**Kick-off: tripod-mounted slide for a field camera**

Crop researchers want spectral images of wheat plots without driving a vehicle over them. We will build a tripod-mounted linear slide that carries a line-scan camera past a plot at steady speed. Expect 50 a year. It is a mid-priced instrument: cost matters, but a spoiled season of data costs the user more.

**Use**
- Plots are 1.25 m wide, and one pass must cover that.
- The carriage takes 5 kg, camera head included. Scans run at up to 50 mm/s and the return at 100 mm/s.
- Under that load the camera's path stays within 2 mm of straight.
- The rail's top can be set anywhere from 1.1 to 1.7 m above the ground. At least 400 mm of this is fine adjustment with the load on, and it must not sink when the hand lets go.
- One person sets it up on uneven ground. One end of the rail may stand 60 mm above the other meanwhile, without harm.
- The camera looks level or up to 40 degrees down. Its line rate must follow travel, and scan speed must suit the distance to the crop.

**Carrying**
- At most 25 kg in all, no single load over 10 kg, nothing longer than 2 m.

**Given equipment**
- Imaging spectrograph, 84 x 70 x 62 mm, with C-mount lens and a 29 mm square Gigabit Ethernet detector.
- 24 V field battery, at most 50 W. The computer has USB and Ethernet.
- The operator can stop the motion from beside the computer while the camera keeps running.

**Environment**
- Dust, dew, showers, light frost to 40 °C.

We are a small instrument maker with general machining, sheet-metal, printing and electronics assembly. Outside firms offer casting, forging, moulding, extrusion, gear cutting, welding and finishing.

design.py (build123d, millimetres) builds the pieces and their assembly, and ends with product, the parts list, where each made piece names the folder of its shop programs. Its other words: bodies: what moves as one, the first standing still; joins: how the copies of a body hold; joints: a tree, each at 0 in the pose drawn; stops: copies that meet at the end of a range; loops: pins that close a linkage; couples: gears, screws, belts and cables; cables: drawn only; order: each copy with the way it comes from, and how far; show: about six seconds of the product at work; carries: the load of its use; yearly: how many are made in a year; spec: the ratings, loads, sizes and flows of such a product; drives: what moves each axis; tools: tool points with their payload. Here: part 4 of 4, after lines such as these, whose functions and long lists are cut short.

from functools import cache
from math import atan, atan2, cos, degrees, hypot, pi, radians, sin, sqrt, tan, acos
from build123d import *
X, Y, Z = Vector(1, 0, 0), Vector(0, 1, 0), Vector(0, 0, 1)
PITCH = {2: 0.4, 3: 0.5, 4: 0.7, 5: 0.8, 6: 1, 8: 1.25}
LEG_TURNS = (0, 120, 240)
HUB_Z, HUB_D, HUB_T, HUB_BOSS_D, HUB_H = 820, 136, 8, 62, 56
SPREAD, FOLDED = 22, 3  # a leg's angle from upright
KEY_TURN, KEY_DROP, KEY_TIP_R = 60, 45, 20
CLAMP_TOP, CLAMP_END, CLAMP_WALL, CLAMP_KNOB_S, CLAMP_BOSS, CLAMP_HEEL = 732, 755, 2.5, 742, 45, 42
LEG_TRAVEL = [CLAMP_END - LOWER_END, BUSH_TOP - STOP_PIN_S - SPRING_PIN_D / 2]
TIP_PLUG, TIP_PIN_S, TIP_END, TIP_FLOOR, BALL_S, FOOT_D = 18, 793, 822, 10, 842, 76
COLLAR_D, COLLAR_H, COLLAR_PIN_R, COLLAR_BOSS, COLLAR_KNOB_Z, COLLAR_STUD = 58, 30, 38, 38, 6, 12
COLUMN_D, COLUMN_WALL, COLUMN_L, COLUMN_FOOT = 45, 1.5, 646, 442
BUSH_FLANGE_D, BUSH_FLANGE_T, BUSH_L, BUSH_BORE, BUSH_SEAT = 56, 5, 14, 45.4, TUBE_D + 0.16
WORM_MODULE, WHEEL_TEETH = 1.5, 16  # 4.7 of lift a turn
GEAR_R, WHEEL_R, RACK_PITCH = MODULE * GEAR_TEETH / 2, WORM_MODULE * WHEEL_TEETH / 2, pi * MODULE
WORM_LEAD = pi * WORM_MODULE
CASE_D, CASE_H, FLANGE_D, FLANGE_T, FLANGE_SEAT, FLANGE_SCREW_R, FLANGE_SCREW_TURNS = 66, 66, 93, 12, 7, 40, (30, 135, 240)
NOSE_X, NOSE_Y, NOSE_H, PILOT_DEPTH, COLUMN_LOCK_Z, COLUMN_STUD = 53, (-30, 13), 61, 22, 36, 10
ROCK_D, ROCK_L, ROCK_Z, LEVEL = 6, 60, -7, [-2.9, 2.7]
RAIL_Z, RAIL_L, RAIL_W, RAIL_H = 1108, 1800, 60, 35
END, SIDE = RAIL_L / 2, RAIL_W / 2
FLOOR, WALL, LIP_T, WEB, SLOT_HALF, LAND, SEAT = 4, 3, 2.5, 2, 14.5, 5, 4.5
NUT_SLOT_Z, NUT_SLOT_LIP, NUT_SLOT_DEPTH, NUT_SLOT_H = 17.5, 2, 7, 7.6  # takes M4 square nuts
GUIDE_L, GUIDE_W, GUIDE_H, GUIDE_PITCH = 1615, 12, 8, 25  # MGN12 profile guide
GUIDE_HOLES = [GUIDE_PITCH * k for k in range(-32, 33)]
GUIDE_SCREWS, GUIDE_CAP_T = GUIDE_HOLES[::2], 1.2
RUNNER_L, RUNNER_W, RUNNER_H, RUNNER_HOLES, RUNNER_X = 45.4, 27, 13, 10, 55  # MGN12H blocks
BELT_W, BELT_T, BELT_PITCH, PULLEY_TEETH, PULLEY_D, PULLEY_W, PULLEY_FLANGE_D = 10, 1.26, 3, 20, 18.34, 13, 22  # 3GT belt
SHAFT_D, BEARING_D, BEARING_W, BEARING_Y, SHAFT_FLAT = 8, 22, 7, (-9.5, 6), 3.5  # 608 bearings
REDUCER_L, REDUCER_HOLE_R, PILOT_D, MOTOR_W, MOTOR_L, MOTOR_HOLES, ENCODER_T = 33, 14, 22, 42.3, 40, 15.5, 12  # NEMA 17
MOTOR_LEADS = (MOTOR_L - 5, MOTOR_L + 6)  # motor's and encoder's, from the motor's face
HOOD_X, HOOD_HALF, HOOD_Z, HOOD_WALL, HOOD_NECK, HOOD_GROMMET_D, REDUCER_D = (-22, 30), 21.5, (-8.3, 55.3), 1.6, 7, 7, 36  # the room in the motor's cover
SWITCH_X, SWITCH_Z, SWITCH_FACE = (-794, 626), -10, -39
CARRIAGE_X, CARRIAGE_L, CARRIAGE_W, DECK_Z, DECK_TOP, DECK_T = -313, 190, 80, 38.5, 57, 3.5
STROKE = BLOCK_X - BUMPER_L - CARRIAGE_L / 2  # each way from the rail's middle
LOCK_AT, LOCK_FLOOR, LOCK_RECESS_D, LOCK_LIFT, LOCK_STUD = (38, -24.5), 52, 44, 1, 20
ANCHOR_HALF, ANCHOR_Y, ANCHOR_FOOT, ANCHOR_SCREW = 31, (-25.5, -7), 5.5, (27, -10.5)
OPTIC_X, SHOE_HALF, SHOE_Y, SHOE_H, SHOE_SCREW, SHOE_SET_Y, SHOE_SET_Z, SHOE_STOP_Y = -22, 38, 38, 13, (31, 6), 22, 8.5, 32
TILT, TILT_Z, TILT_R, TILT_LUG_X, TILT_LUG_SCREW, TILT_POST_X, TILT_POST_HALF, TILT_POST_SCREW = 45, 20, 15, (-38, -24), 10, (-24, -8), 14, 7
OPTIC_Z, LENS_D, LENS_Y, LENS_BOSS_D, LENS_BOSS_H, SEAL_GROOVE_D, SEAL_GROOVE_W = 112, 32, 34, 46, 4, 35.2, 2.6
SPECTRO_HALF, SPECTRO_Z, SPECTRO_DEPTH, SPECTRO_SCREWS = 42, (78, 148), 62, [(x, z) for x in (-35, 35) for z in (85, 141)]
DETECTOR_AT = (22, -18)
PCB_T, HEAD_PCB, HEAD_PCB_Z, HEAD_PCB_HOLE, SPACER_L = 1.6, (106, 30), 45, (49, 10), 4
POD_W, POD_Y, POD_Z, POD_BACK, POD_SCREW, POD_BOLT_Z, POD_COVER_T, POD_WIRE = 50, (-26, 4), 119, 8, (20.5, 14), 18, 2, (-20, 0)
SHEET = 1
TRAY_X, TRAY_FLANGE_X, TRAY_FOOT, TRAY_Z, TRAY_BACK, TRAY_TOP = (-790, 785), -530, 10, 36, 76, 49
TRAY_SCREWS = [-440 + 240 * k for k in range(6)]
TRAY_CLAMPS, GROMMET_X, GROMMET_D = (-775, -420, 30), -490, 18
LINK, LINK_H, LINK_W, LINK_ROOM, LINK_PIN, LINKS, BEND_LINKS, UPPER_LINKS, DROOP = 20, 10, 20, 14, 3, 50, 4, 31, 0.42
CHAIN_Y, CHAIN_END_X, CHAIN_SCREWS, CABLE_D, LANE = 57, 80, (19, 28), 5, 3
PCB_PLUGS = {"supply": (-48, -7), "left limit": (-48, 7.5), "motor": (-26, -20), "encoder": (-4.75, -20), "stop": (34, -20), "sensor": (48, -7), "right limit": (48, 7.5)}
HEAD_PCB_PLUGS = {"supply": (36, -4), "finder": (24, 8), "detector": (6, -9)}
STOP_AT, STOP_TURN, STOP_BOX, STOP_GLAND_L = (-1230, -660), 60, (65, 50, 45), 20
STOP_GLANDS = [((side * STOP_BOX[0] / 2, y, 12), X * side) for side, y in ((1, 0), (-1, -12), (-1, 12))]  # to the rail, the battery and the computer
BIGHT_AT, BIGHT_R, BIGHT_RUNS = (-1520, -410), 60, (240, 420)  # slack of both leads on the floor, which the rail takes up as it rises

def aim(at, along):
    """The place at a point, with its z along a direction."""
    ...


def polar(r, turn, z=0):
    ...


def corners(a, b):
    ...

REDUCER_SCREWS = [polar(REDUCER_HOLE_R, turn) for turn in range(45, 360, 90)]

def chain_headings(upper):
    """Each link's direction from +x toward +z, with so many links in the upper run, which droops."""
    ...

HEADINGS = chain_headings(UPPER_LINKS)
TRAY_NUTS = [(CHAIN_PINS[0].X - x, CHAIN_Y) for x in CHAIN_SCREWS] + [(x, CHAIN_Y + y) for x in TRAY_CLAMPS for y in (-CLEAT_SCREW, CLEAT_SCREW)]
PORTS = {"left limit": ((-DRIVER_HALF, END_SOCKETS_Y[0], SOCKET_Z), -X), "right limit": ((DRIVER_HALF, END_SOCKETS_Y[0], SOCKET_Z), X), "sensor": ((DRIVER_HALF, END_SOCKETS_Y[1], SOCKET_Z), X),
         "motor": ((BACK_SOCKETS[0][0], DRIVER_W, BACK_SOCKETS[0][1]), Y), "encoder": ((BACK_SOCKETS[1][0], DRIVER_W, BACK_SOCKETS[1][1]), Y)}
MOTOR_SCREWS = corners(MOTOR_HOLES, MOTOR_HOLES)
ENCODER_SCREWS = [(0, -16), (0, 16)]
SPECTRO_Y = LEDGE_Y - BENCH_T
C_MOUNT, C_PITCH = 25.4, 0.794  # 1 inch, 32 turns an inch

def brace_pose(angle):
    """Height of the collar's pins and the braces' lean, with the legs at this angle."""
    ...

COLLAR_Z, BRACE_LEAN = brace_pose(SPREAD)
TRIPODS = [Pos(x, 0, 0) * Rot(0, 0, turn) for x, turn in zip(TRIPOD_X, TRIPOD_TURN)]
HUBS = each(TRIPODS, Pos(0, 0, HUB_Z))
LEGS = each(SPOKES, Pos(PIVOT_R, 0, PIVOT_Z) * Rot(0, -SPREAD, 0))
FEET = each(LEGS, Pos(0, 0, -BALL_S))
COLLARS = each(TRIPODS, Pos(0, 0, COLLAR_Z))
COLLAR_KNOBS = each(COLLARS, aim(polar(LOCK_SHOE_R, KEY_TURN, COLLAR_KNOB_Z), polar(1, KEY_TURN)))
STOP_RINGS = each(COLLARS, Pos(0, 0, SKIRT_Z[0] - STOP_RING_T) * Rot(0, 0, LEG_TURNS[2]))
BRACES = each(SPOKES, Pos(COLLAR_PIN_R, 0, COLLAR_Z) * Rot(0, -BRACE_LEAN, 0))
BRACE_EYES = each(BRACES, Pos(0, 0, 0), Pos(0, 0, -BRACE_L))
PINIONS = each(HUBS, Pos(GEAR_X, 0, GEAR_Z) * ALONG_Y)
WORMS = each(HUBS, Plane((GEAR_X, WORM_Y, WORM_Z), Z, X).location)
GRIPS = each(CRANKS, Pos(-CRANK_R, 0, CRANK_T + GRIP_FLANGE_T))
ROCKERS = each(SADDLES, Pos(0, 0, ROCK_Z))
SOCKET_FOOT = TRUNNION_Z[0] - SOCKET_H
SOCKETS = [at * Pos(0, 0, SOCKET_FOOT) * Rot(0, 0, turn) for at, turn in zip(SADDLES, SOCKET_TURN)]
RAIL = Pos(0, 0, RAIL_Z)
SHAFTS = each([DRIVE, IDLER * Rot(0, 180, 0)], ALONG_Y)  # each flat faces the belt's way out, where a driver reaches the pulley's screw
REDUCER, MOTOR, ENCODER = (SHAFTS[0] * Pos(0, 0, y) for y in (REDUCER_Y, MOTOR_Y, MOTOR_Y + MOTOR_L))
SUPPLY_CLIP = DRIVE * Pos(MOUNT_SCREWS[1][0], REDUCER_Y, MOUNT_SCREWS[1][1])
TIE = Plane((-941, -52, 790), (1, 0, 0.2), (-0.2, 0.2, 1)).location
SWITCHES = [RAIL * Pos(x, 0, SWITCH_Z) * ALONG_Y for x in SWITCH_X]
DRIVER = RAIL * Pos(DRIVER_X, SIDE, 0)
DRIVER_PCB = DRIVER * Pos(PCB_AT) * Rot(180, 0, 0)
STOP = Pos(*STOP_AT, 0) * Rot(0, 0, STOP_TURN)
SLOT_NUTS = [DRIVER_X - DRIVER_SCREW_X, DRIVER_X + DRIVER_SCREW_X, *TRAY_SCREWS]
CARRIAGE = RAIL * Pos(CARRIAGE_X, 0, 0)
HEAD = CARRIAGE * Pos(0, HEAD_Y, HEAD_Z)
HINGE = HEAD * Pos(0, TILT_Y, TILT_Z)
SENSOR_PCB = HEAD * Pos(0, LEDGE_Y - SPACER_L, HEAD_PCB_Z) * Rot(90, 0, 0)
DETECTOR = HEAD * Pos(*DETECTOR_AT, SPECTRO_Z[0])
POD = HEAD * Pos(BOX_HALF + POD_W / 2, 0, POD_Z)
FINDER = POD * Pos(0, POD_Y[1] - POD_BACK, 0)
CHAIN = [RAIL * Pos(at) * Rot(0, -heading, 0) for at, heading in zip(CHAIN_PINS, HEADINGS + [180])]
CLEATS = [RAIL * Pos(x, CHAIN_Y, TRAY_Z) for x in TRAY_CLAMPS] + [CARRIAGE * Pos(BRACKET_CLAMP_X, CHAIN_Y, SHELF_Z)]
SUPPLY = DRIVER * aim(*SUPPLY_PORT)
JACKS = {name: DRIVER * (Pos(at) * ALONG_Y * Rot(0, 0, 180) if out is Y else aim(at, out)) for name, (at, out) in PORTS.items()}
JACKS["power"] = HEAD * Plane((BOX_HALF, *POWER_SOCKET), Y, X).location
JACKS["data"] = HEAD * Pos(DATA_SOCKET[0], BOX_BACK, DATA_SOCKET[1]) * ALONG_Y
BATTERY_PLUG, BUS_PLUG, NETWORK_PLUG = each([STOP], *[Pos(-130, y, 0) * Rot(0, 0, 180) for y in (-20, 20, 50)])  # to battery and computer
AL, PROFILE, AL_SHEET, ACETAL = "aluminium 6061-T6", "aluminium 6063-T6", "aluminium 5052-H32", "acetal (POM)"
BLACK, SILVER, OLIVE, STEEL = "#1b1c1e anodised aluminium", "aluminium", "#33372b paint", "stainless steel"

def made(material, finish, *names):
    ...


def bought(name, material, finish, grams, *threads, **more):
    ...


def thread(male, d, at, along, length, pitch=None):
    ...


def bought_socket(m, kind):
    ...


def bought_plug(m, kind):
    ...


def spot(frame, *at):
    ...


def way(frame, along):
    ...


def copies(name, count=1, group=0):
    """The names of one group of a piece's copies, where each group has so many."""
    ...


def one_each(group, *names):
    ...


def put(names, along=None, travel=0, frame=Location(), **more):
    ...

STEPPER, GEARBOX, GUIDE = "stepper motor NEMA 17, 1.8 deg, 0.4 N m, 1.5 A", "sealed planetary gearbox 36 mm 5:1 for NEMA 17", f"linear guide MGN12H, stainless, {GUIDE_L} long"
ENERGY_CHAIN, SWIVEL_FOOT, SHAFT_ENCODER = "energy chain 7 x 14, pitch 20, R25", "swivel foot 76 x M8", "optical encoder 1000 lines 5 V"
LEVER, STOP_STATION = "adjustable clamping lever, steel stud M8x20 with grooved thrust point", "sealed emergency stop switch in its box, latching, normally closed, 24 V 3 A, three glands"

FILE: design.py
FASTENERS = {
    "ISO4762 M2x6": ["Finder screw"], "ISO4762 M3x6": ["Driver board screw"], "ISO4762 M3x8": ["Guide screw", "Motor screw"], "ISO4762 M3x10": ["Reducer screw", "Carriage cap screw"],
    "ISO4762 M3x12": ["Sensor board screw", "Keel screw"], "ISO4762 M3x16": ["Encoder screw", "Belt anchor screw", "Stop ring screw"], "ISO4762 M3x30": ["Carriage screw", "Pod screw"],
    "ISO4762 M4x10": ["Driver box screw", "Optical plate screw"], "ISO4762 M4x12": ["Saddle screw"], "ISO4762 M4x16": ["Motor plate screw"], "ISO4762 M4x25": ["Tension screw"],
    "ISO4762 M4x45": ["Brace bolt"], "ISO4762 M5x12": ["Sensor foot screw", "Tilt lug screw", "Housing screw"], "ISO4762 M5x16": ["Dovetail base screw"], "ISO4762 M6x80": ["Leg bolt"],
    "ISO7380 M3x4": ["Cover strip screw"], "ISO7380 M3x6": ["Switch plate screw", "Chain shelf screw"], "ISO7380 M3x8": ["Lid screw", "Pod cover screw", "Belt clamp screw"],
    "ISO7380 M3x10": ["Cover screw", "Flag screw"], "ISO7380 M4x8": ["Tray screw"], "ISO7380 M4x10": ["Leg clamp screw", "Bracket screw"], "ISO7380 M4x40": ["Grip screw"],
    "ISO7380 M5x10": ["Crank screw"], "ISO10642 M3x6": ["Chain screw"], "ISO10642 M3x10": ["Rack screw"], "ISO10642 M3x12": ["Cable clamp screw"], "ISO10642 M5x12": ["Block screw"],
    "ISO4026 M4x4": ["Pulley screw", "Idler lock screw"], "ISO4026 M4x20": ["Dovetail set screw"], "ISO4026 M6x6": ["Tube screw"], "ISO4026 M6x16": ["Key screw"],
    "TAPPING 2.9x9.5": ["Plug screw", "Hood screw"], "ISO4035 M6": ["Key lock nut"], "ISO4032 M8": ["Foot nut"], "ISO10511 M4": ["Brace nut"], "ISO7040 M6": ["Leg nut"],
    "ISO7089 M4": ["Grip washer", "Tray washer"], "ISO7089 M6": ["Leg washer"], "ISO7089 M8": ["Tilt washer"], "ISO2338 4x10": ["Dowel"], "ISO2338 6x40": ["Gear axle"],
    "ISO2338 6x60": ["Saddle pin"], "CLINCH M3": ["Clinch nut"], "BEARING 608": ["Bearing outer ring", "Bearing inner ring"],
}
pieces = {
    **made(AL, BLACK, "Hub", "Gear housing", "Leg clamp", "Brace collar", "Crank arm", "Column collar", "Saddle jaw", "Drive block", "Idler block", "Idler carrier", "Motor plate",
           "Driver box", "Switch plate", "Optical plate", "Trunnion", "Floating trunnion", "Stop ring", "Tilt post", "Tilt lug"),
    **made(AL, SILVER, "Carriage", "Dovetail base", "Sensor foot", "Belt anchor", "Belt clamp", "Bearing spacer"),
    **made(AL, "#6b6558 anodised aluminium", "Saddle"),
    **made(AL, OLIVE, "Sensor housing", "Sensor cover", "Finder pod", "Pod cover"),
    **made(PROFILE, "#dfe0e0 anodised aluminium", "Upper leg", "Lower leg", "Column"),
    **made(PROFILE, BLACK, "Beam"),
    **made(PROFILE, "#262116 anodised aluminium", "Centre tube"),
    **made(AL, "#b5b0a2 anodised aluminium", "Brace rod"),
    **made(AL_SHEET, "#dfe0e0 anodised aluminium", "Cable tray", "Chain bracket", "Type plate", "Rating plate"),
    **made(AL_SHEET, BLACK, "Driver lid", "Cover strip", "Chain shelf"),
    **made("structural steel S355", "zinc steel", "Limit flag"),
    **made("steel C45", "zinc steel", "Rack", "Pinion"),
    **made("stainless steel 303", STEEL, "Worm", "Drive shaft", "Idler shaft"),
    **made("phosphor bronze", "bronze", "Worm wheel", "Worm bush", "Thrust bush"),
    **made("brass C260", "brass", "Clutch disc"),
    **made("brass C360", "brass", "Clamp pad", "Pivot sleeve", "Collar shoe"),
    **made(ACETAL, "black plastic", "Column bush", "Tube ring", "Crank grip", "Carriage cap"),
    **made("PA6-GF30", "#45484b plastic", "Leg head"),
    **made("PA12", "#45484b plastic", "Leg tip"),
    **made("PA12", "black plastic", "Leg piston", "Leg bush", "Clamp shoe", "Column plug", "Column shoe", "Cable clamp", "Motor hood", "Motor pan"),
    **made("foam", "black rubber", "Sensor gasket", "Driver gasket", "Pod gasket"),
    **made("FR4", "green plastic", "Driver board", "Sensor board"),
    **{name: {"bought": size, "finish": STEEL} for size, names in FASTENERS.items() for name in names},
    "Lens seal": {"bought": "ORING 32x2"},
    "Hood seal": {"bought": "ORING 36x2"},
    "Disc spring": bought("disc spring DIN 2093 C22.5, 22.5 x 11.2 x 0.6", "stainless spring steel 301", STEEL, 1.4),
    "Crank washer": bought("washer ISO 7093 M5", STEEL, STEEL, 1.2),
    "Grip flange": bought("wide washer 20 x 4.3 x 1", STEEL, STEEL, 2.4),
    "Bubble level": bought("round bubble level 15 x 6", "acrylic", "#c9c832 plastic", 1.2),
    "Foot spacer": bought("aluminium spacer 12 x 8.4 x 10", "aluminium", SILVER, 1.6),
    "Gasket stop": bought("brass spacer 4.5 x 3.2 x 2", "brass", "brass", 0.13),
    "Leg pin": bought("spring pin ISO 8752 4x20", STEEL, STEEL, 1.2),
    "Head rivet": bought("blind rivet ISO 15977 4 x 8", "aluminium", SILVER, 0.4, set=True),
    "Jaw pin": bought("spring pin ISO 8752 2x24", STEEL, STEEL, 0.4),
    "Tip pin": bought("spring pin ISO 8752 4x16", STEEL, STEEL, 1),
    "Bore circlip": bought("circlip DIN 472 22x1", "spring steel", STEEL, 1, flexible=True),
    "Shaft circlip": bought("circlip DIN 471 8x0.8", "spring steel", STEEL, 0.3, flexible=True),
    "Slot nut": bought("square nut M4, 7 x 7 x 3.2", STEEL, STEEL, 0.9, thread(False, 4, (0, 0, 0), Z, 3.2)),
    "Board spacer": bought("brass spacer 6 x 3.2 x 4", "brass", "brass", 0.7),
    "Column lock knob": bought("knurled knob 22, steel stud M8x10", "PA6", "black plastic", 10, thread(True, 8, (0, 0, 0), Z, COLUMN_STUD)),
    "Leg knob": bought("knurled knob 36, steel stud M6x16", "PA6", "black plastic", 17, thread(True, 6, (0, 0, 0), Z, 16)),
    "Collar knob": bought("knurled knob 44, steel stud M6x12", "PA6", "black plastic", 23, thread(True, 6, (0, 0, 0), Z, COLLAR_STUD)),
    "Transport lock knob": bought("knurled knob 34, steel stud M6x20", "PA6", "black plastic", 14, thread(True, 6, (0, 0, 0), Z, LOCK_STUD)),
    "Star knob": bought("star knob 36, steel stud M8x34", "PA6", "black plastic", 30, thread(True, 8, (0, 0, 0), -Z, 34)),
    "Clamp lever": bought(LEVER, "zinc", "black paint", 59, thread(True, 8, (0, 0, 5.5), Z, 14.5)),
    "Lever screw": bought(LEVER, STEEL, STEEL, 1.5),
    "Foot stud": bought(SWIVEL_FOOT, STEEL, "blackened steel", 26, thread(True, 8, (0, 0, BALL_S - TIP_END), Z, 20)),
    "Foot pad": bought(SWIVEL_FOOT, "PA6-GF30", "#45484b plastic", 42),
    "Guide rail": bought(GUIDE, STEEL, STEEL, 1050),
    "Guide block": bought(GUIDE, STEEL, STEEL, 54, *[thread(False, 3, (x, y, RUNNER_H), -Z, 3.5) for x, y in corners(RUNNER_HOLES, RUNNER_HOLES)]),
    "Guide cap": bought("hole cap 6 x 1.2 for MGN12 rail", "PA6", "black plastic", 0.04),
    "Bumper": bought("rubber buffer 15 x 20 with M4 stud", "rubber", "black rubber", 6, thread(True, 4, (0, 0, 0), -Z, 8)),
    "Pulley": bought("timing pulley 3GT, 20 teeth, bore 8", "aluminium", SILVER, 7, thread(False, 4, (SHAFT_D / 2, 0, PULLEY_W / 2), X, 4.5)),
    "Belt": bought("timing belt 3GT x 10, cut to 1170 teeth, steel cord", "TPU", "black rubber", 75),
    "Coupling": bought("jaw coupling 20 x 25 with clamp hubs, bores 8", "aluminium", SILVER, 17),
    "Blanking plug": bought("rubber blanking plug for a 5 mm hole", "rubber EPDM", "black rubber", 0.2),
    "Reducer housing": bought(GEARBOX, "steel", "blackened steel", 130, *[thread(False, 3, at, Z, 7) for at in REDUCER_SCREWS]),
    "Reducer carrier": bought(GEARBOX, "steel", "steel", 60),
    "Reducer sun": bought(GEARBOX, "steel", "steel", 3),
    "Motor stator": bought(STEPPER, "steel", "black paint", 220, *[thread(False, 3, (x, y, 0), Z, 4.5) for x, y in MOTOR_SCREWS], *[thread(False, 3, (x, y, MOTOR_L), -Z, 5) for x, y in ENCODER_SCREWS]),
    "Motor rotor": bought(STEPPER, "steel", "steel", 70),
    "Encoder": bought(SHAFT_ENCODER, "PC", "black plastic", 14),
    "Encoder disc": bought(SHAFT_ENCODER, "aluminium", SILVER, 3),
    "Proximity sensor": bought("inductive proximity sensor M12, 4 mm, NPN normally closed, 24 V", "brass", "#3d7fd0 plastic", 25, thread(True, 12, (0, 0, 1), Z, 39, 1)),
    "Proximity nut": bought("thin nut M12x1, 17 across flats", "brass", "chrome", 4, thread(False, 12, (0, 0, 0), Z, 4, 1)),
    "Stop box": bought(STOP_STATION, "PC", "yellow plastic", 62),
    "Stop button": bought(STOP_STATION, "PC", "red plastic", 18),
    "Battery plug": bought("keyed battery plug, 2 poles, 24 V 15 A", "PA6", "black plastic", 6),
    "Bus adapter": bought("USB plug with RS-485 converter, 5 V", "PC", "black plastic", 9),
    "Network plug": bought("RJ45 plug with boot, 8 poles, Cat 6", "PC", "black plastic", 4),
    "Supply socket": bought_socket(12, "A-coded, 8 poles, 2 A"),
    **{name: bought("panel nut M12x1, 15 across flats", "brass", "chrome", 2, thread(False, 12, (0, 0, 0), Z, 3, 1)) for name in ("Supply socket nut", "Data socket nut")},
    "Data socket": bought_socket(12, "X-coded, 8 poles, Cat 6"),
    "M8 socket": bought_socket(8, "3 poles, 3 A"),
    "Motor socket": bought_socket(8, "4 poles, 4 A"),
    "Encoder socket": bought_socket(8, "B-coded, 5 poles, 3 A"),
    "Sensor socket": bought_socket(8, "6 poles, 1.5 A"),
    "M12 plug": bought_plug(12, "A-coded, 8 poles, 2 A"),
    "Data plug": bought_plug(12, "angled, X-coded, 8 poles, Cat 6"),
    "M8 plug": bought_plug(8, "3 poles, 3 A"),
    "M8 angled plug": bought_plug(8, "angled, 4 poles, 4 A"),
    "Encoder plug": bought_plug(8, "angled, B-coded, 5 poles, 3 A"),
    "Sensor plug": bought_plug(8, "6 poles, 1.5 A"),
    "Sensor angled plug": bought_plug(8, "angled, 6 poles, 1.5 A"),
    "Supply clip": bought("nylon P clip for 7 mm cable", "PA6", "black plastic", 0.6),
    "P clip": bought("nylon P clip for 4 mm cable", "PA6", "black plastic", 0.4),
    "Cable bush": bought("rubber cable sleeve 7 x 2 x 12", "rubber EPDM", "black rubber", 0.5),
    "Grommet": bought("rubber grommet 18 x 14", "rubber EPDM", "black rubber", 1),
    "Hood grommet": bought("rubber grommet 7 x 5", "rubber EPDM", "black rubber", 0.2),
    "Chain link": bought(ENERGY_CHAIN, "PA6-GF30", "black plastic", 2),
    "Chain fixed end": bought(ENERGY_CHAIN, "PA6-GF30", "black plastic", 2.5),
    "Chain moving end": bought(ENERGY_CHAIN, "PA6-GF30", "black plastic", 2.5),
    "Spectrograph": bought("imaging spectrograph 400 to 1000 nm, C-mount", "aluminium", BLACK, 700, thread(False, C_MOUNT, (OPTIC_X, LENS_Y, OPTIC_Z), -Y, 5, C_PITCH),
                           thread(False, C_MOUNT, (*DETECTOR_AT, SPECTRO_Z[0]), Z, 5, C_PITCH), *[thread(False, 4, (x, SPECTRO_Y, z), -Y, 8) for x, z in SPECTRO_SCREWS]),
    "Detector": bought("monochrome Gigabit Ethernet camera 29 x 29, C-mount, 12 V 3 W", "aluminium", BLACK, 70, thread(True, C_MOUNT, (0, 0, 0), Z, 4, C_PITCH)),
    "Lens": bought("C-mount lens 17 mm f/1.4", "aluminium", BLACK, 100, thread(True, C_MOUNT, (0, 0, 0), -Z, 4, C_PITCH)),
    "Range finder": bought("time-of-flight distance sensor module, 12 V 0.5 W", "PC", "black plastic", 8),
    "Pod window": bought("glass window 20 x 2", "glass", "clear", 1.6),
}

SIDES, LIFTS, TRUNNIONS = ("left", "right"), ("lift", "right lift"), ("Trunnion-1", "Floating trunnion-1")
LIFT = [HUB_Z + CASE_H + BUSH_FLANGE_T - RAIL_Z - SOCKET_FOOT, HUB_Z - KEY_DROP - 3 - COLUMN_FOOT]
SCAN = [-STROKE - CARRIAGE_X, STROKE - CARRIAGE_X]
REDUCTION = 5
bodies = {
    "stands": [],
    "rail": [
        *one_each(0, "Beam", "Guide rail", "Cover strip", "Drive block", "Blanking plug", "Idler block", "Idler carrier", "Idler lock screw", "Belt", "Motor plate", "Reducer housing", "Motor stator",
                  "Encoder", "Motor hood", "Motor pan", "Hood seal", "Driver box", "Driver board", "Driver gasket", "Driver lid", "Supply socket", "Supply socket nut", "Supply clip", "M12 plug",
                  "Motor socket", "M8 angled plug", "Encoder socket", "Encoder plug", "Sensor socket", "Sensor plug", "Cable tray", "Tray washer", "Grommet", "Chain shelf", "Chain fixed end"),
        *[copy for name, count in {
            "Saddle": 2, "Saddle pin": 2, "Saddle jaw": 2, "Jaw pin": 2, "Clamp lever": 2, "Lever screw": 2, "Guide screw": len(GUIDE_SCREWS), "Guide cap": len(GUIDE_HOLES), "Cover strip screw": 6,
            "Tension screw": 2, "Block screw": 8, "Dowel": 6, "Bumper": 2, "Bearing outer ring": 4, "Bearing spacer": 2, "Bore circlip": 2, "Motor plate screw": 4, "Reducer screw": 4,
            "Motor screw": 4, "Encoder screw": 2, "Hood screw": 4, "Hood grommet": 2, "Switch plate": 2, "Switch plate screw": 4, "Proximity sensor": 2, "Proximity nut": 4,
            "Slot nut": 8, "Driver box screw": 2, "Driver board screw": 4, "Lid screw": 6, "Gasket stop": 6, "M8 socket": 2, "M8 plug": 2, "P clip": 5, "Tray screw": 6, "Chain shelf screw": 2,
            "Clinch nut": 8, "Cable clamp": 3, "Cable clamp screw": 6, "Chain screw": 2}.items() for copy in copies(name, count)]],
    "carriage": [
        *one_each(0, "Carriage", "Belt anchor", "Belt clamp", "Limit flag", "Dovetail base", "Sensor foot", "Tilt post", "Tilt washer", "Chain bracket", "Chain moving end"),
        *[copy for name, count in {
            "Guide block": 2, "Carriage screw": 4, "Keel screw": 4, "Belt anchor screw": 2, "Belt clamp screw": 3, "Carriage cap": 2, "Carriage cap screw": 4, "Flag screw": 2,
            "Dovetail base screw": 4, "Dovetail set screw": 2, "Sensor foot screw": 2, "Bracket screw": 2}.items() for copy in copies(name, count)],
        "Star knob-3", *copies("Dowel", 3, 2), *copies("Clinch nut", 4, 2), "Cable clamp-4", *copies("Cable clamp screw", 2, 3), *copies("Chain screw", 2, 1)],
    "head": [
        *one_each(0, "Sensor housing", "Tilt lug", "Sensor gasket", "Sensor cover", "Type plate", "Rating plate", "Optical plate", "Spectrograph", "Detector", "Lens", "Lens seal", "Sensor board",
                  "Finder pod", "Pod gasket", "Pod cover", "Range finder", "Pod window", "Cable bush", "Sensor angled plug", "Data socket", "Data socket nut", "Data plug"),
        *[copy for name, count in {
            "Tilt lug screw": 2, "Cover screw": 6, "Optical plate screw": 8, "Board spacer": 4, "Sensor board screw": 4, "Pod screw": 2, "Pod cover screw": 4,
            "Finder screw": 2}.items() for copy in copies(name, count)],
        *copies("Gasket stop", 16)[6:], *copies("Dowel", 3, 3), "Sensor socket-2"],
    "drive pulley": ["Drive shaft-1", "Coupling-1", "Reducer carrier-1", *one_each(0, "Pulley", "Pulley screw", "Shaft circlip"), *copies("Bearing inner ring", 2, 0)],
    "idler pulley": ["Idler shaft-1", *one_each(1, "Pulley", "Pulley screw", "Shaft circlip"), *copies("Bearing inner ring", 2, 1)],
    "rotor": ["Motor rotor-1", "Reducer sun-1", "Encoder disc-1"],
    "transport lock": ["Transport lock knob-1"],
}


def joint(name, kind, on, frame, along, moves=None, **more):
    return {"name": name, "type": kind, "on": on, "moves": moves or name, "at": spot(frame), "axis": way(frame, along), **more}


joints = [
    *[joint(LIFTS[t], "slide", "stands", HUBS[t], Z, f"{side} column", range=LIFT, after={"level": 0}, holds_by=one_each(t, "Column shoe", "Column")) for t, side in enumerate(SIDES)],
    joint("level", "hinge", "left column", ROCKERS[0], Y, "rail", range=LEVEL),
    joint("scan", "slide", "rail", CARRIAGE * Pos(0, 0, SEAT + GUIDE_H / 2), X, "carriage", range=SCAN),
    joint("tilt", "hinge", "carriage", HINGE * Pos(TILT_LUG_X[1], 0, 0), -X, "head", range=[0, TILT], holds_by=["Tilt lug-1", "Tilt post-1"]),
    joint("drive pulley", "hinge", "rail", SHAFTS[0], Z),
    joint("idler pulley", "hinge", "rail", SHAFTS[1], Z),
    joint("rotor", "hinge", "rail", MOTOR, Z),
    joint("transport lock", "screw", "carriage", CARRIAGE * Pos(*LOCK_AT, DECK_Z), Z, pitch=PITCH[6], range=[360 * (LOCK_FLOOR - RAIL_H - s) for s in (LOCK_LIFT + LOCK_STUD, 0)],
          comes_out=True, after={"tilt": TILT}),
]
stops = [
    *[{"joint": "tilt", "at": at, "between": ["Sensor housing-1", name]} for at, name in ((0, "Sensor foot-1"), (TILT, "Tilt post-1"))],
    *[{"joint": "scan", "at": at, "between": ["Carriage-1", name]} for at, name in zip(SCAN, copies("Bumper", 2))],
]
couples = [
    {"follows": "drive pulley", "drive": "scan", "ratio": -360 / (PULLEY_TEETH * BELT_PITCH), "between": ["Pulley-1", "Belt clamp-1"], "belt": "Belt-1"},
    {"follows": "idler pulley", "drive": "drive pulley", "between": ["Pulley-2", "Pulley-1"], "belt": "Belt-1"},
    {"follows": "rotor", "drive": "drive pulley", "ratio": REDUCTION, "between": ["Reducer sun-1", "Reducer carrier-1"], "unit": True},
]
joins = [
    *[[dowel, host, "press"] for dowel, host in zip(copies("Dowel", 12), ["Beam-1"] * 4 + ["Drive block-1"] * 2 + ["Carriage-1"] * 2 + ["Dovetail base-1"] + ["Sensor housing-1"] * 2 + ["Optical plate-1"])],
    *[[cap, "Guide rail-1", "press"] for cap in copies("Guide cap", len(GUIDE_HOLES))],
    *[[name, "Cable tray-1" if k < len(TRAY_NUTS) else "Chain bracket-1", "press"] for k, name in enumerate(copies("Clinch nut", 12))],
    *[[ring, shaft, "press"] for k, shaft in enumerate(("Drive shaft-1", "Idler shaft-1")) for ring in copies("Bearing inner ring", 2, k)],
    ["Shaft circlip-1", "Drive shaft-1", "snap"], ["Shaft circlip-2", "Idler shaft-1", "snap"], ["Bore circlip-1", "Drive block-1", "snap"], ["Bore circlip-2", "Idler carrier-1", "snap"],
    ["Coupling-1", "Drive shaft-1", "clamp"], ["Coupling-1", "Reducer carrier-1", "clamp"], ["Reducer sun-1", "Motor rotor-1", "press"], ["Encoder disc-1", "Motor rotor-1", "press"],
    ["Grommet-1", "Cable tray-1", "snap"], ["Cable bush-1", "Finder pod-1", "press"], ["Pod window-1", "Finder pod-1", "glue"],
    ["Type plate-1", "Sensor cover-1", "glue"], ["Rating plate-1", "Sensor cover-1", "glue"],
    ["Blanking plug-1", "Drive block-1", "press"],
]
loops, order = [{"between": ["right column", "rail"], "type": "slot", "along": [1, 0, 0], "at": spot(ROCKERS[1]), "axis": [0, 1, 0]}], []

for t, side in enumerate(SIDES):
    stand, collar, crank, gear = TRIPODS[t], f"{side} collar", f"{side} crank", f"{side} pinion"
    hub, housing, pinion, wheel, worm, column, grip_sleeve = *one_each(t, "Hub", "Gear housing", "Pinion", "Worm wheel", "Worm", "Column"), f"Pivot sleeve-{len(BRACE_EYES) + t + 1}"
    (low_bush, top_bush), discs = copies("Column bush", 2, t), copies("Clutch disc", 2, t)
    catch = f"{side} collar lock"
    freed = {catch: 360}
    bodies[f"{side} column"] = [column, TRUNNIONS[t], *one_each(t, "Column plug", "Plug screw", "Rack", "Column collar", "Star knob"), *copies("Rack screw", 4, t), *copies("Saddle screw", 4, t)]
    bodies[collar], bodies[catch] = one_each(t, "Brace collar", "Collar shoe"), one_each(t, "Collar knob")
    bodies[gear] = [pinion, wheel]
    bodies[crank] = [worm, grip_sleeve, *discs, *one_each(t, "Crank arm", "Disc spring", "Crank washer", "Crank screw", "Grip flange", "Grip washer", "Grip screw")]
    bodies[f"{side} grip"] = one_each(t, "Crank grip")
    joints += [
        joint(collar, "slide", "stands", COLLARS[t], Z, range=[0, brace_pose(FOLDED)[0] - COLLAR_Z], after=freed, holds_by=one_each(t, "Collar shoe", "Centre tube")),
        joint(catch, "screw", collar, COLLAR_KNOBS[t], Z, pitch=PITCH[6], range=[0, 360 * COLLAR_STUD], comes_out=True),
        joint(gear, "hinge", "stands", PINIONS[t], Z), joint(crank, "hinge", "stands", WORMS[t], Z), joint(f"{side} grip", "hinge", crank, GRIPS[t], Z),
    ]
    couples += [{"follows": gear, "drive": LIFTS[t], "ratio": degrees(1 / GEAR_R), "between": [pinion, *one_each(t, "Rack")]},
                {"follows": crank, "drive": gear, "ratio": -WHEEL_TEETH, "between": [worm, wheel]}]
    stops += [{"joint": LIFTS[t], "at": LIFT[0], "between": [*one_each(t, "Column collar"), top_bush]}, {"joint": LIFTS[t], "at": LIFT[1], "between": one_each(t, "Column plug", "Key screw")},
              {"joint": collar, "at": 0, "between": one_each(t, "Brace collar", "Stop ring")}]
    joins += [[low_bush, hub, "snap"], [top_bush, housing, "snap"], [wheel, pinion, "press"], [*one_each(t, "Gear axle"), housing, "press"], [*one_each(t, "Worm bush"), housing, "press"],
              [*one_each(t, "Column collar"), column, "clamp"], [*one_each(t, "Tube ring", "Centre tube"), "snap"], [*one_each(t, "Stop ring", "Centre tube"), "clamp"],
              [*one_each(t, "Thrust bush"), housing, "press"], [*one_each(t, "Bubble level"), housing, "glue"], [*one_each(t, "Saddle pin", "Saddle"), "press"], [*one_each(t, "Jaw pin", "Saddle jaw"), "press"]]
    steps = [
        put(hub), put(low_bush, Z, 30), put(one_each(t, "Centre tube"), -Z, 60),
        *[put(name, polar(1, KEY_TURN + turn), 50, stand) for name, turn in zip(copies("Tube screw", 2, t), LEG_TURNS[1:])],
        put(f"@{collar}", -Z, 260), put(one_each(t, "Stop ring"), -Z, 200), put(one_each(t, "Stop ring screw"), Y, 20, STOP_RINGS[t]), put(one_each(t, "Tube ring"), -Z, 20),
    ]
    for k in range(3 * t, 3 * t + 3):
        frame, leg, brace = LEGS[k], f"leg {k + 1}", f"brace {k + 1}"
        lower, piston, tip = one_each(k, "Lower leg", "Leg piston", "Leg tip")
        pins, rods, sleeves = (copies(name, 2, k) for name in ("Leg pin", "Brace rod", "Pivot sleeve"))
        rivets = copies("Head rivet", 4, k)
        bodies[leg] = [*one_each(k, "Leg head", "Upper leg", "Leg bush", "Leg clamp", "Leg clamp screw", "Clamp shoe", "Clamp pad", "Leg knob"), *rivets]
        bodies[f"extension {k + 1}"] = [lower, piston, tip, *one_each(k, "Foot stud", "Foot spacer", "Foot nut"), *pins, *copies("Tip pin", 2, k)]
        bodies[f"foot {k + 1}"] = one_each(k, "Foot pad")
        bodies[brace] = [*rods, *sleeves, *copies("Brace bolt", 2, k), *copies("Brace nut", 2, k)]
        joints += [
            joint(leg, "hinge", "stands", frame, Y, range=[0, SPREAD - FOLDED], after=freed),
            joint(f"extension {k + 1}", "slide", leg, frame * Pos(0, 0, -CLAMP_KNOB_S), -Z, range=LEG_TRAVEL, holds_by=[*one_each(k, "Clamp shoe"), lower]),
            joint(f"foot {k + 1}", "ball", f"extension {k + 1}", FEET[k], Z, slack=True),
            joint(brace, "hinge", collar, BRACES[k], Y),
        ]
        loops.append({"between": [brace, leg], "at": spot(BRACE_EYES[2 * k + 1]), "axis": way(frame, Y)})
        stops += [*[{"joint": leg, "at": at, "between": [*one_each(k, "Leg head"), hub]} for at in (0, SPREAD - FOLDED)],
                  {"joint": f"extension {k + 1}", "at": LEG_TRAVEL[0], "between": [tip, *one_each(k, "Leg clamp")]},
                  {"joint": f"extension {k + 1}", "at": LEG_TRAVEL[1], "between": [pins[1], *one_each(k, "Leg bush")]}]
        joins += [*[[name, lower, "press"] for name in pins + copies("Tip pin", 2, k)], [pins[0], piston, "press"], *[[name, tip, "press"] for name in copies("Tip pin", 2, k)],
                  *[[name, host, "stake"] for name in rivets for host in one_each(k, "Upper leg", "Leg head")]]
        order += [
            {"group": f"lower {leg}", "steps": [put(lower), put(piston, Z, 40, frame), put(pins, X, 30, frame), put(one_each(k, "Leg bush"), -Z, 100, frame), put(one_each(k, "Clamp shoe"), Y, 15, frame)]},
            {"group": f"foot {k + 1}", "steps": [put(tip), put(one_each(k, "Foot nut"), Z, 40, frame), put(one_each(k, "Foot spacer"), -Z, 15, frame), put(one_each(k, "Foot stud", "Foot pad"), -Z, 30, frame)]},
            {"group": leg, "steps": [
                put(one_each(k, "Upper leg")), put(f"@lower {leg}", -Z, 640, frame), put(one_each(k, "Clamp pad"), Y, 20, frame), put(one_each(k, "Leg clamp"), -Z, 90, frame),
                put(one_each(k, "Leg clamp screw"), -Y, 20, frame), put(one_each(k, "Leg knob"), Y, 20, frame), put(f"@foot {k + 1}", -Z, 30, frame), put(copies("Tip pin", 2, k), X, 30, frame),
                put(one_each(k, "Leg head"), Z, 40, frame), put(rivets[:2], -Y, 15, frame), put(rivets[2:], Y, 15, frame),
                put(sleeves[1], Y, 110, frame)]},
        ]
        steps += [
            put(f"@{leg}", -Z, 60, frame), put(one_each(k, "Leg bolt"), -Y, 100, frame), put(one_each(k, "Leg washer"), Y, 30, frame), put(one_each(k, "Leg nut"), Y, 30, frame),
            put(sleeves[0], Y, 40, frame), put(rods[0], -Y, 8, frame), put(rods[1], Y, 8, frame),
            put(copies("Brace bolt", 2, k), -Y, 60, frame), put(copies("Brace nut", 2, k), Y, 20, frame),
        ]
    order += [
        {"group": collar, "steps": [put(one_each(t, "Brace collar")), put(one_each(t, "Collar shoe"), path=[way(stand, polar(-10, KEY_TURN)), way(stand, Z * 40)])]},
        {"group": f"{side} gearing", "steps": [put(pinion), put(wheel, -Y, 20, stand)]},
        {"group": f"{side} column", "steps": [
            put(column), put(one_each(t, "Rack"), X, 20, stand), put(copies("Rack screw", 4, t), X, 20, stand), put(one_each(t, "Column plug"), -Z, 30), put(one_each(t, "Plug screw"), X, 25, stand)]},
        {"group": f"{side} lift", "steps": [
            put(housing), put(one_each(t, "Thrust bush"), X, 40, stand), put(one_each(t, "Bubble level"), Z, 10), put(one_each(t, "Column shoe"), path=[way(stand, Y * 10), way(stand, Z * 50)]),
            put(top_bush, Z, 30), put(f"@{side} column", -Z, 300), put(f"@{side} gearing", path=[way(stand, X * 3), way(stand, Z * -50), way(stand, X * 40)]),
            put(one_each(t, "Gear axle"), -Y, 50, stand), put(worm, X, 40, stand, lead=WORM_LEAD, at=spot(WORMS[t])), put(one_each(t, "Worm bush"), X, 50, stand)]},
        {"group": f"{side} saddle", "steps": [
            put(one_each(t, "Column collar")), put(one_each(t, "Star knob"), X, 50, SOCKETS[t]), put(TRUNNIONS[t], Z, 20), put(copies("Saddle screw", 4, t), Z, 30), put(one_each(t, "Saddle"), Z, 20),
            put(one_each(t, "Saddle pin"), Y, 75), put(one_each(t, "Saddle jaw"), Z, 40), put(one_each(t, "Clamp lever", "Lever screw"), -Y, 30), put(one_each(t, "Jaw pin"), Z, 40)]},
        {"group": f"{side} tripod", "steps": [
            *steps, put(one_each(t, "Collar knob"), polar(1, KEY_TURN), 40, stand), put(f"@{side} lift", Z, 400), put(copies("Housing screw", 3, t), Z, 90),
            *[put(name, polar(1, KEY_TURN), 60, stand) for name in one_each(t, "Key screw", "Key lock nut")], put(one_each(t, "Column lock knob"), -Y, 40, stand),
            *[put(name, X, 20, stand) for name in (discs[0], *one_each(t, "Crank arm"), discs[1], *one_each(t, "Disc spring", "Crank washer", "Crank screw"))],
            put(one_each(t, "Grip flange"), X, 20, stand), put(grip_sleeve, X, 20, stand), put(one_each(t, "Crank grip"), X, 40, stand),
            put(one_each(t, "Grip washer"), X, 10, stand), put(one_each(t, "Grip screw"), X, 50, stand), put(f"@{side} saddle", Z, 80)]},
    ]

# The drag chain: each link swings on the one before it, and the last is pinned to the carriage.
BENDS = [b - a for a, b in zip([0] + HEADINGS, HEADINGS)]
for k, bend in enumerate(BENDS):
    bodies[f"link {k + 1}"] = one_each(k, "Chain link")
    joints.append(joint(f"link {k + 1}", "hinge", f"link {k}", CHAIN[k], -Y, range=[-1 - bend, 47 - bend], limp=True) if k else joint("link 1", "hinge", "rail", CHAIN[0], -Y, slack=True))
loops.append({"between": [f"link {LINKS}", "carriage"], "at": spot(CHAIN[-1]), "axis": [0, 1, 0]})


def bearing(k):
    return one_each(k, "Bearing outer ring", "Bearing inner ring")


def spindle(k, housing):
    """The shaft, with its front bearing, is pressed into the rear one. A hollow anvil backs that inner ring through the shoulder's bore, and stops the shaft's end."""
    return [put(housing), put(bearing(2 * k + 1), -Y, 50), put(one_each(k, "Bearing spacer"), -Y, 50), put(f"@shaft {k + 1}", -Y, 70), put(one_each(k, "Bore circlip"), -Y, 30),
            put(one_each(k, "Pulley"), -Y, 20), put(one_each(k, "Pulley screw"), X, 15, SHAFTS[k]), put(one_each(k, "Shaft circlip"), Y, 40)]


def along_guide(name, places):
    """Screws or caps go into the guide from above; each block is slid outward to reach those under it."""
    under = [copy for copy, x in zip(copies(name, len(places)), places) if abs(abs(x - CARRIAGE_X) - RUNNER_X) < RUNNER_L / 2 + 3]
    aside = {copy: [side * 2 * GUIDE_PITCH, 0, 0] for copy, side in zip(copies("Guide block", 2), (-1, 1))}
    return [put([copy for copy in copies(name, len(places)) if copy not in under], Z, 40), put(under, Z, 40, aside=aside)]


order += [
    # Each shaft stands with its collar on a ring anvil, and a sleeve presses the front bearing on by its inner ring
    *[{"group": f"shaft {k + 1}", "steps": [put(name), put(bearing(2 * k), Y, 50)]} for k, name in enumerate(("Drive shaft-1", "Idler shaft-1"))],
    {"group": "gear motor", "steps": [
        put(["Reducer housing-1", "Reducer carrier-1", "Reducer sun-1"]), put(["Motor stator-1", "Motor rotor-1"], Y, 30), put(copies("Motor screw", 4), -Y, 60), put("Hood seal-1", -Y, 50), put("Encoder disc-1", Y, 15),
        put("Encoder-1", Y, 20), put(copies("Encoder screw", 2), Y, 25), put("Motor plate-1", -Y, 30), put(copies("Reducer screw", 4), -Y, 30)]},
    {"group": "drive end", "steps": [
        *spindle(0, "Drive block-1"), put("Coupling-1", Y, 40), put(copies("Dowel", 2, 2), Y, 15), put("@gear motor", Y, 30), put("Supply clip-1", Z, 30),
        put(copies("Motor plate screw", 4), Y, 20), put("Blanking plug-1", -X, 10), put("Bumper-1", X, 15),
        put("Motor hood-1", Z, 40), put(copies("Hood grommet", 2), -Z, 30), put("Motor pan-1", -Z, 40), put(copies("Hood screw", 4), -Z, 40)]},
    {"group": "idler", "steps": spindle(1, "Idler carrier-1")},
    {"group": "idler end", "steps": [put("Idler block-1"), put("@idler", -Y, 60), put(copies("Tension screw", 2), X, 40), put("Bumper-2", -X, 15)]},
    # The belt is led round both pulleys and its ends are clamped on the bench; the whole drive is then lowered through the beam's slot and pushed forward under the lip
    {"group": "belt drive", "steps": [
        put("@drive end"), put("@idler end", X, 50), put("Belt-1", in_place="threaded"), put("Belt anchor-1", -Z, 20), put("Belt clamp-1", path=[[0, 0, 9], [0, 30, 0]]),
        put(copies("Belt clamp screw", 3), Z, 30)]},
    {"group": "chain bracket", "steps": [put("Chain bracket-1"), put(copies("Clinch nut", 4, 2), -Z, 10)]},
    {"group": "tray", "steps": [put("Cable tray-1"), put(copies("Clinch nut", 8), -Z, 10), put("Grommet-1", Z, 20)]},
    {"group": "driver", "steps": [
        put("Driver box-1"), put("Driver board-1", -Z, 40), put(copies("Driver board screw", 4), -Z, 40), put("Supply socket nut-1", -Z, 40), put("Supply socket-1", -X, 20),
        *[put(name, out, 20) for name, (_, out) in zip([*copies("M8 socket", 2), *one_each(0, "Sensor socket", "Motor socket", "Encoder socket")], PORTS.values())],
        put("Driver gasket-1", -Z, 10), put(copies("Gasket stop", 6), -Z, 10), put("Driver lid-1", -Z, 10), put(copies("Lid screw", 6), -Z, 20)]},
    {"group": "optics", "steps": [put("Spectrograph-1"), put("Optical plate-1", Y, 20), put("Dowel-12", Y, 20), put(copies("Optical plate screw", 4, 1), Y, 20), put("Detector-1", -Z, 20)]},
    {"group": "pod", "steps": [put("Finder pod-1"), put("Pod window-1", Y, 10), put("Cable bush-1", -X, 15), put("Range finder-1", -Y, 40), put(copies("Finder screw", 2), -Y, 40)]},
    {"group": "sensor foot", "steps": [put("Sensor foot-1"), put("Tilt post-1", Z, 20), put(copies("Sensor foot screw", 2), -Z, 30)]},
    {"group": "sensor", "steps": [
        put("Sensor housing-1"), put("Tilt lug-1", Y, 20), put(copies("Tilt lug screw", 2), -Y, 100), put(["Dowel-10", "Dowel-11"], -Y, 100), put("Lens seal-1", Y, 15),
        put("Data socket-1", Y, 20), put("Data socket nut-1", -Y, 100),
        put(copies("Board spacer", 4), -Y, 100), put("Sensor board-1", -Y, 100), put(copies("Sensor board screw", 4), -Y, 100), put("Sensor socket-2", X, 20),
        put("@optics", -Y, 100), put(copies("Optical plate screw", 4), -Y, 100), put("Lens-1", Y, 30), put("@pod", X, 20), put(copies("Pod screw", 2), X, 60),
        put("Pod gasket-1", -Y, 40), put(copies("Gasket stop", 4, 3), -Y, 40), put("Pod cover-1", -Y, 40), put(copies("Pod cover screw", 4), -Y, 40),
        put("Sensor gasket-1", -Y, 10), put(copies("Gasket stop", 6, 1), -Y, 10), put("Sensor cover-1", -Y, 10), put(copies("Cover screw", 6), -Y, 20),
        put(["Type plate-1", "Rating plate-1"], -Y, 10), put("@sensor foot", -Z, 50), put("Tilt washer-1", -X, 40), put("Star knob-3", -X, 50)]},
    {"group": "slide", "steps": [
        put("Beam-1"), *[put(name, X, END + 10 - x) for name, x in zip(copies("Slot nut", 8), SLOT_NUTS)],
        put("@belt drive", path=[[0, 0.6 - SLOT_HALF - ANCHOR_Y[0], 0], [0, 0, 50]]), put(copies("Dowel", 4), -Z, 20), put(copies("Block screw", 8), -Z, 20), put("Idler lock screw-1", -Y, 10),
        put(["Guide rail-1", *copies("Guide block", 2)], Z, 40), *along_guide("Guide screw", GUIDE_SCREWS), *along_guide("Guide cap", GUIDE_HOLES),
        # The carriage is tightened on its blocks while these stand on the guide, which lines them up
        put("Carriage-1", Z, 40), put([*copies("Carriage screw", 4), *copies("Keel screw", 4), *copies("Belt anchor screw", 2)], Z, 50),
        put("Cover strip-1", -Y, 50), put(copies("Cover strip screw", 6), Z, 20),
        put(["Dowel-7", "Dowel-8"], Z, 15), put("Dovetail base-1", Z, 15), put("Dowel-9", Z, 20), put(copies("Dovetail base screw", 4), Z, 30),
        *[put(names, along, 20) for k, along in enumerate((-X, X)) for names in (one_each(k, "Carriage cap"), copies("Carriage cap screw", 2, k))], put("Transport lock knob-1", Z, 40),
        put(copies("Switch plate", 2), -Y, 20), put(copies("Switch plate screw", 4), -Y, 20), put(["Proximity nut-2", "Proximity nut-4"], -Z, 30),
        put(copies("Proximity sensor", 2), -Y, 60), put(["Proximity nut-1", "Proximity nut-3"], -Y, 20), put("Limit flag-1", -Y, 10), put(copies("Flag screw", 2), -Y, 20),
        put("@chain bracket", Y, 20), put(copies("Bracket screw", 2), Y, 50), put("@driver", Y, 30), put(copies("Driver box screw", 2), Y, 90),
        put("@tray", Y, 60), put([*copies("P clip", 5), "Tray washer-1"], Y, 60), put(copies("Tray screw", 6), Y, 60), put("Chain shelf-1", Y, 60), put(copies("Chain shelf screw", 2), Y, 60)]},
    put("@left tripod"), put("@right tripod", X, 100), put("@slide", Z, 80), put("@sensor", -Y, 140), put(copies("Dovetail set screw", 2), -X, 70),
    put("Chain fixed end-1", Z, 30), put("Chain moving end-1", Z, 30), put(copies("Chain screw", 4), Z, 20), *[put(name, in_place="opened") for name in copies("Chain link", LINKS)],  # the links snap together
    put(copies("Cable clamp", 4), Z, 20), put(copies("Cable clamp screw", 8), Z, 20),
    put(["M12 plug-1", "M8 plug-1"], -X, 10), put(["M8 plug-2", "Sensor plug-1"], X, 10), put(["M8 angled plug-1", "Encoder plug-1", "Data plug-1"], Y, 40), put("Sensor angled plug-1", X, 20),
    put(["Stop box-1", "Stop button-1"], Z, 20), put(["Battery plug-1", "Bus adapter-1", "Network plug-1"], Z, 20),
]


def route(body, frame, *points):
    """Points of a cable on one body; a fourth entry is its direction there."""
    return [[body, spot(frame, *p[:3]), *([way(frame, p[3])] if p[3:] else [])] for p in points]


def cable(d, *runs, finish="black rubber"):
    return {"d": d, "finish": finish, "through": [point for run in runs for point in run]}


def through_chain(lane, clamps):
    y = CHAIN_Y + lane
    return [*route("rail", RAIL, *[(x, y, TRAY_Z + CABLE_D / 2, X) for x in clamps]),
            *[point for k, at in enumerate(CHAIN[:-1]) for point in route(f"link {k + 1}", at, (LINK / 2, lane, 0, X))],
            *route("carriage", CHAIN[-1], (LINK / 2, lane, 0, X)), *route("carriage", CLEATS[-1], (0, lane, CABLE_D / 2, -X))]


def down_lead(behind):
    """Round a bight on the floor, up beside the left tripod, and over the reducer."""
    r = BIGHT_R + behind
    bight = route("stands", Pos(*BIGHT_AT, 4), (BIGHT_RUNS[0], -r, 0, -X), (0, -r, 0, -X), (-r, 0, 0, Y), (0, r, 0, X), (BIGHT_RUNS[1], r, 0, X))
    low = [(-1010, -300, 4), (-930, -136, 4), (-880, -62, 25), (-872, -55, 250), (-880, -60, 498), (-926, -60, 664)]
    high = [(-975, -10, 914), (-1006, 10, 1005), (-1000, 35, 1081), (-962, 58, 1125)]
    return [*bight, *route("stands", Pos(0, behind, 0), *low), *route("stands", TIE, (0, behind, 0, Z)), *[["rail" if z > 1000 else "stands", [x, y + behind, z]] for x, y, z in high],
            *route("rail", SUPPLY_CLIP, (0, 4.5 + behind, 11, X), (28, 4.5 + behind, 11, X))]


def from_gland(k):
    return route("stands", STOP * aim(*STOP_GLANDS[k]), (0, 0, STOP_GLAND_L, Z))


def board_lead(port, plug):
    return cable(2, route("rail", port, (0, 0, -7, -Z)), route("rail", DRIVER_PCB, (*PCB_PLUGS[plug], PCB_T + 2, -Z)), finish="red plastic")


# Supply rails
#   24 V, 2 A at most: from the battery plug through the stop station and two poles each way of the M12 supply plug, fuse F1 (3 A) and reverse diode D1.
#   Motor 24 V, 1.5 A: from 24 V through the stop button, which so cuts the drive and leaves the camera running.
#   5 V, 0.1 A: converter U1 on the driver board, for controller, transceiver and encoder.
#   12 V, 0.3 A: converter U1 on the sensor board, for detector and range finder.
# Loads and inputs
#   Stepper, 1.5 A a phase: DRV8825 module A1 (2.2 A), J3, motor cable (4 A plugs).
#   Encoder A and B: controller U2, J4, encoder cable.
#   Left and right proximity sensors, normally closed: U2 through D3 and D4, J2 and J7, limit cables.
#   Stop button: J5, two poles of the supply lead; U2 reads the motor rail through a divider.
#   Commands: from the computer's USB port through the RS-485 converter to the stop station, two poles of the supply lead, J1, transceiver U3.
#   Detector's line trigger and range finder's signal: U2, J6, sensor cable through the chain, sensor board.
#   Detector's line data: Gigabit Ethernet, four pairs through the chain to the computer; 115 MB/s carry 170 lines a second of 1280 points in 512 bands.
cables = [
    cable(7, from_gland(0), route("stands", STOP, (140, 0, 4, X)), down_lead(0), route("rail", SUPPLY, (0, 0, 54, -Z))),
    cable(3, route("stands", TIE, (5, 0, 0, Y), (0, 12, 0, -X), (-5, 3, 0, -Y), (0, -5, 0, X), (12, -2, 0, X)), finish="white plastic"),  # the tie round both hanging leads
    cable(6, from_gland(1), route("stands", BATTERY_PLUG, (0, 0, 5, X))),
    cable(CABLE_D, from_gland(2), route("stands", BUS_PLUG, (0, 0, 4, X))),
    cable(CABLE_D, route("stands", NETWORK_PLUG, (0, 0, 6, -X), (-200, 0, 3, -X)), down_lead(8), through_chain(LANE, TRAY_CLAMPS), route("head", JACKS["data"], (22, 0, 18, -X))),
    cable(CABLE_D, route("rail", JACKS["sensor"], (0, 0, 38, Z)), route("rail", RAIL, (GROMMET_X, CHAIN_Y - LANE, TRAY_Z - 1, X + Z), (GROMMET_X + 25, CHAIN_Y - LANE, TRAY_Z + 8, X)),
          through_chain(-LANE, TRAY_CLAMPS[1:]), route("head", HEAD, (12, 50, 36, Z), (32, 52, 54, X), (62, 64, 42, X)), route("head", JACKS["power"], (22, 0, 18, -X))),
    cable(CABLE_D, route("rail", JACKS["motor"], (22, 0, 18, X)), route("rail", MOTOR, (HOOD_X[1] + 8, 0, MOTOR_LEADS[0], -X), (MOTOR_W / 2 + 6, 0, MOTOR_LEADS[0], -X))),
    cable(CABLE_D, route("rail", JACKS["encoder"], (22, 0, 18, X), (70, 0, 24)), route("rail", MOTOR, (HOOD_X[1] + 8, 0, MOTOR_LEADS[1], -X), (24, 0, MOTOR_LEADS[1], -X))),
    cable(4, route("rail", SWITCHES[0], (0, 0, SWITCH_FACE + 45, Z)), route("rail", RAIL, (SWITCH_X[0] - 3, 30, -7)), route("rail", JACKS["left limit"], (0, 0, 38, -Z))),
    cable(4, route("rail", SWITCHES[1], (0, 0, SWITCH_FACE + 45, Z)), route("rail", RAIL, (SWITCH_X[1] - 4, 30, -7), (SWITCH_X[1] - 30, 40, 12),
          *[(x, SIDE + SHEET + 3, NUT_SLOT_Z + 9.5, -X) for x in TRAY_SCREWS[-2::-1]]), route("rail", JACKS["right limit"], (0, 0, 38, -Z))),
    board_lead(SUPPLY, "supply"), *[board_lead(JACKS[name], name) for name in PORTS],
    cable(2, route("rail", SUPPLY, (0, 2.5, -7, -Z)), route("rail", DRIVER, (-45, 40, 6), (15, 52, 6)), route("rail", DRIVER_PCB, (*PCB_PLUGS["stop"], PCB_T + 2, -Z)), finish="brown plastic"),
    cable(2, route("head", JACKS["power"], (0, 0, -7, -Z)), route("head", SENSOR_PCB, (*HEAD_PCB_PLUGS["supply"], PCB_T + 2, -Z)), finish="red plastic"),
    cable(2, route("head", SENSOR_PCB, (*HEAD_PCB_PLUGS["detector"], PCB_T + 2, Z)), route("head", DETECTOR, (2, 12, -57), (7, 0, -45, Z)), finish="red plastic"),
    cable(2, route("head", SENSOR_PCB, (*HEAD_PCB_PLUGS["finder"], PCB_T + 2, Z)), route("head", HEAD, (42, 2, 62), (47, -12, 95, Z)),
          route("head", POD, (-POD_W / 2, *POD_WIRE, X)), route("head", FINDER, (-6, -12, 0, X + Y)), finish="red plastic"),
    cable(3, route("head", JACKS["data"], (0, 0, -7, -Z), (0, 0, -22, -Z)), route("head", DETECTOR, (-45, 12, -45), (-20, 3, -60), (-7, 0, -45, Z)), finish="blue plastic"),
]


def scan_to(upper):
    """The carriage's place and the chain's bends, with so many links in the upper run."""
    headings = chain_headings(upper)
    shift = sum(LINK * (cos(radians(a)) - cos(radians(b))) for a, b in zip(headings, HEADINGS))
    return {"scan": round(shift, 2), **{f"link {k + 1}": round(b - a - BENDS[k], 2) for k, (a, b) in enumerate(zip([0] + headings, headings))}}


product = {
    "name": "Tripod-mounted linear sensor slide",
    "yearly": 50,
    "pieces": pieces,
    "bodies": bodies,
    "joins": joins,
    "joints": joints,
    "stops": stops,
    "loops": loops,
    "couples": couples,
    # Microstepped at 1.5 A peak, the stepper gives 0.17 N m at 500 rpm and 0.28 at rest; with 5:1, 90% and 60 mm a turn that is 80 and 133 N.
    # The scan needs 25 N. The belt is drawn to 140 N a strand (its upper one sounds 23 Hz); the short strand sheds 96% of a stall, and keeps 15 N.
    "drives": [{"joint": "scan", "by": ["Motor stator-1", "Motor rotor-1"], "rated": 80, "peak": 130, "speed": 100}],
    "tools": [{"on": "Lens-1", "at": spot(HEAD, OPTIC_X, LENS_Y, OPTIC_Z), "payload_kg": 5}],
    "carries": [{"on": ["Carriage-1"], "newtons": 50}],
    "cables": cables,
    "order": order,
    "show": [
        {"move": {"lift": 60, "right lift": 0}, "seconds": 0.6},
        {"move": {"lift": 60, "right lift": 60}, "seconds": 0.6},
        {"move": {"tilt": 30}, "seconds": 0.5},
        *[{"move": scan_to(n), "seconds": 0.1, "steady": True} for n in (*range(UPPER_LINKS + 1, 41), *range(39, 5, -1))],
        *[{"move": scan_to(n), "seconds": 0.06, "steady": True} for n in range(7, UPPER_LINKS + 1)],
        {"move": {"lift": 0, "right lift": 0, "tilt": 0}, "seconds": 0.8},
    ],
    "spec": {"grams": 19000, "volts": 24, "watts": 50},
}
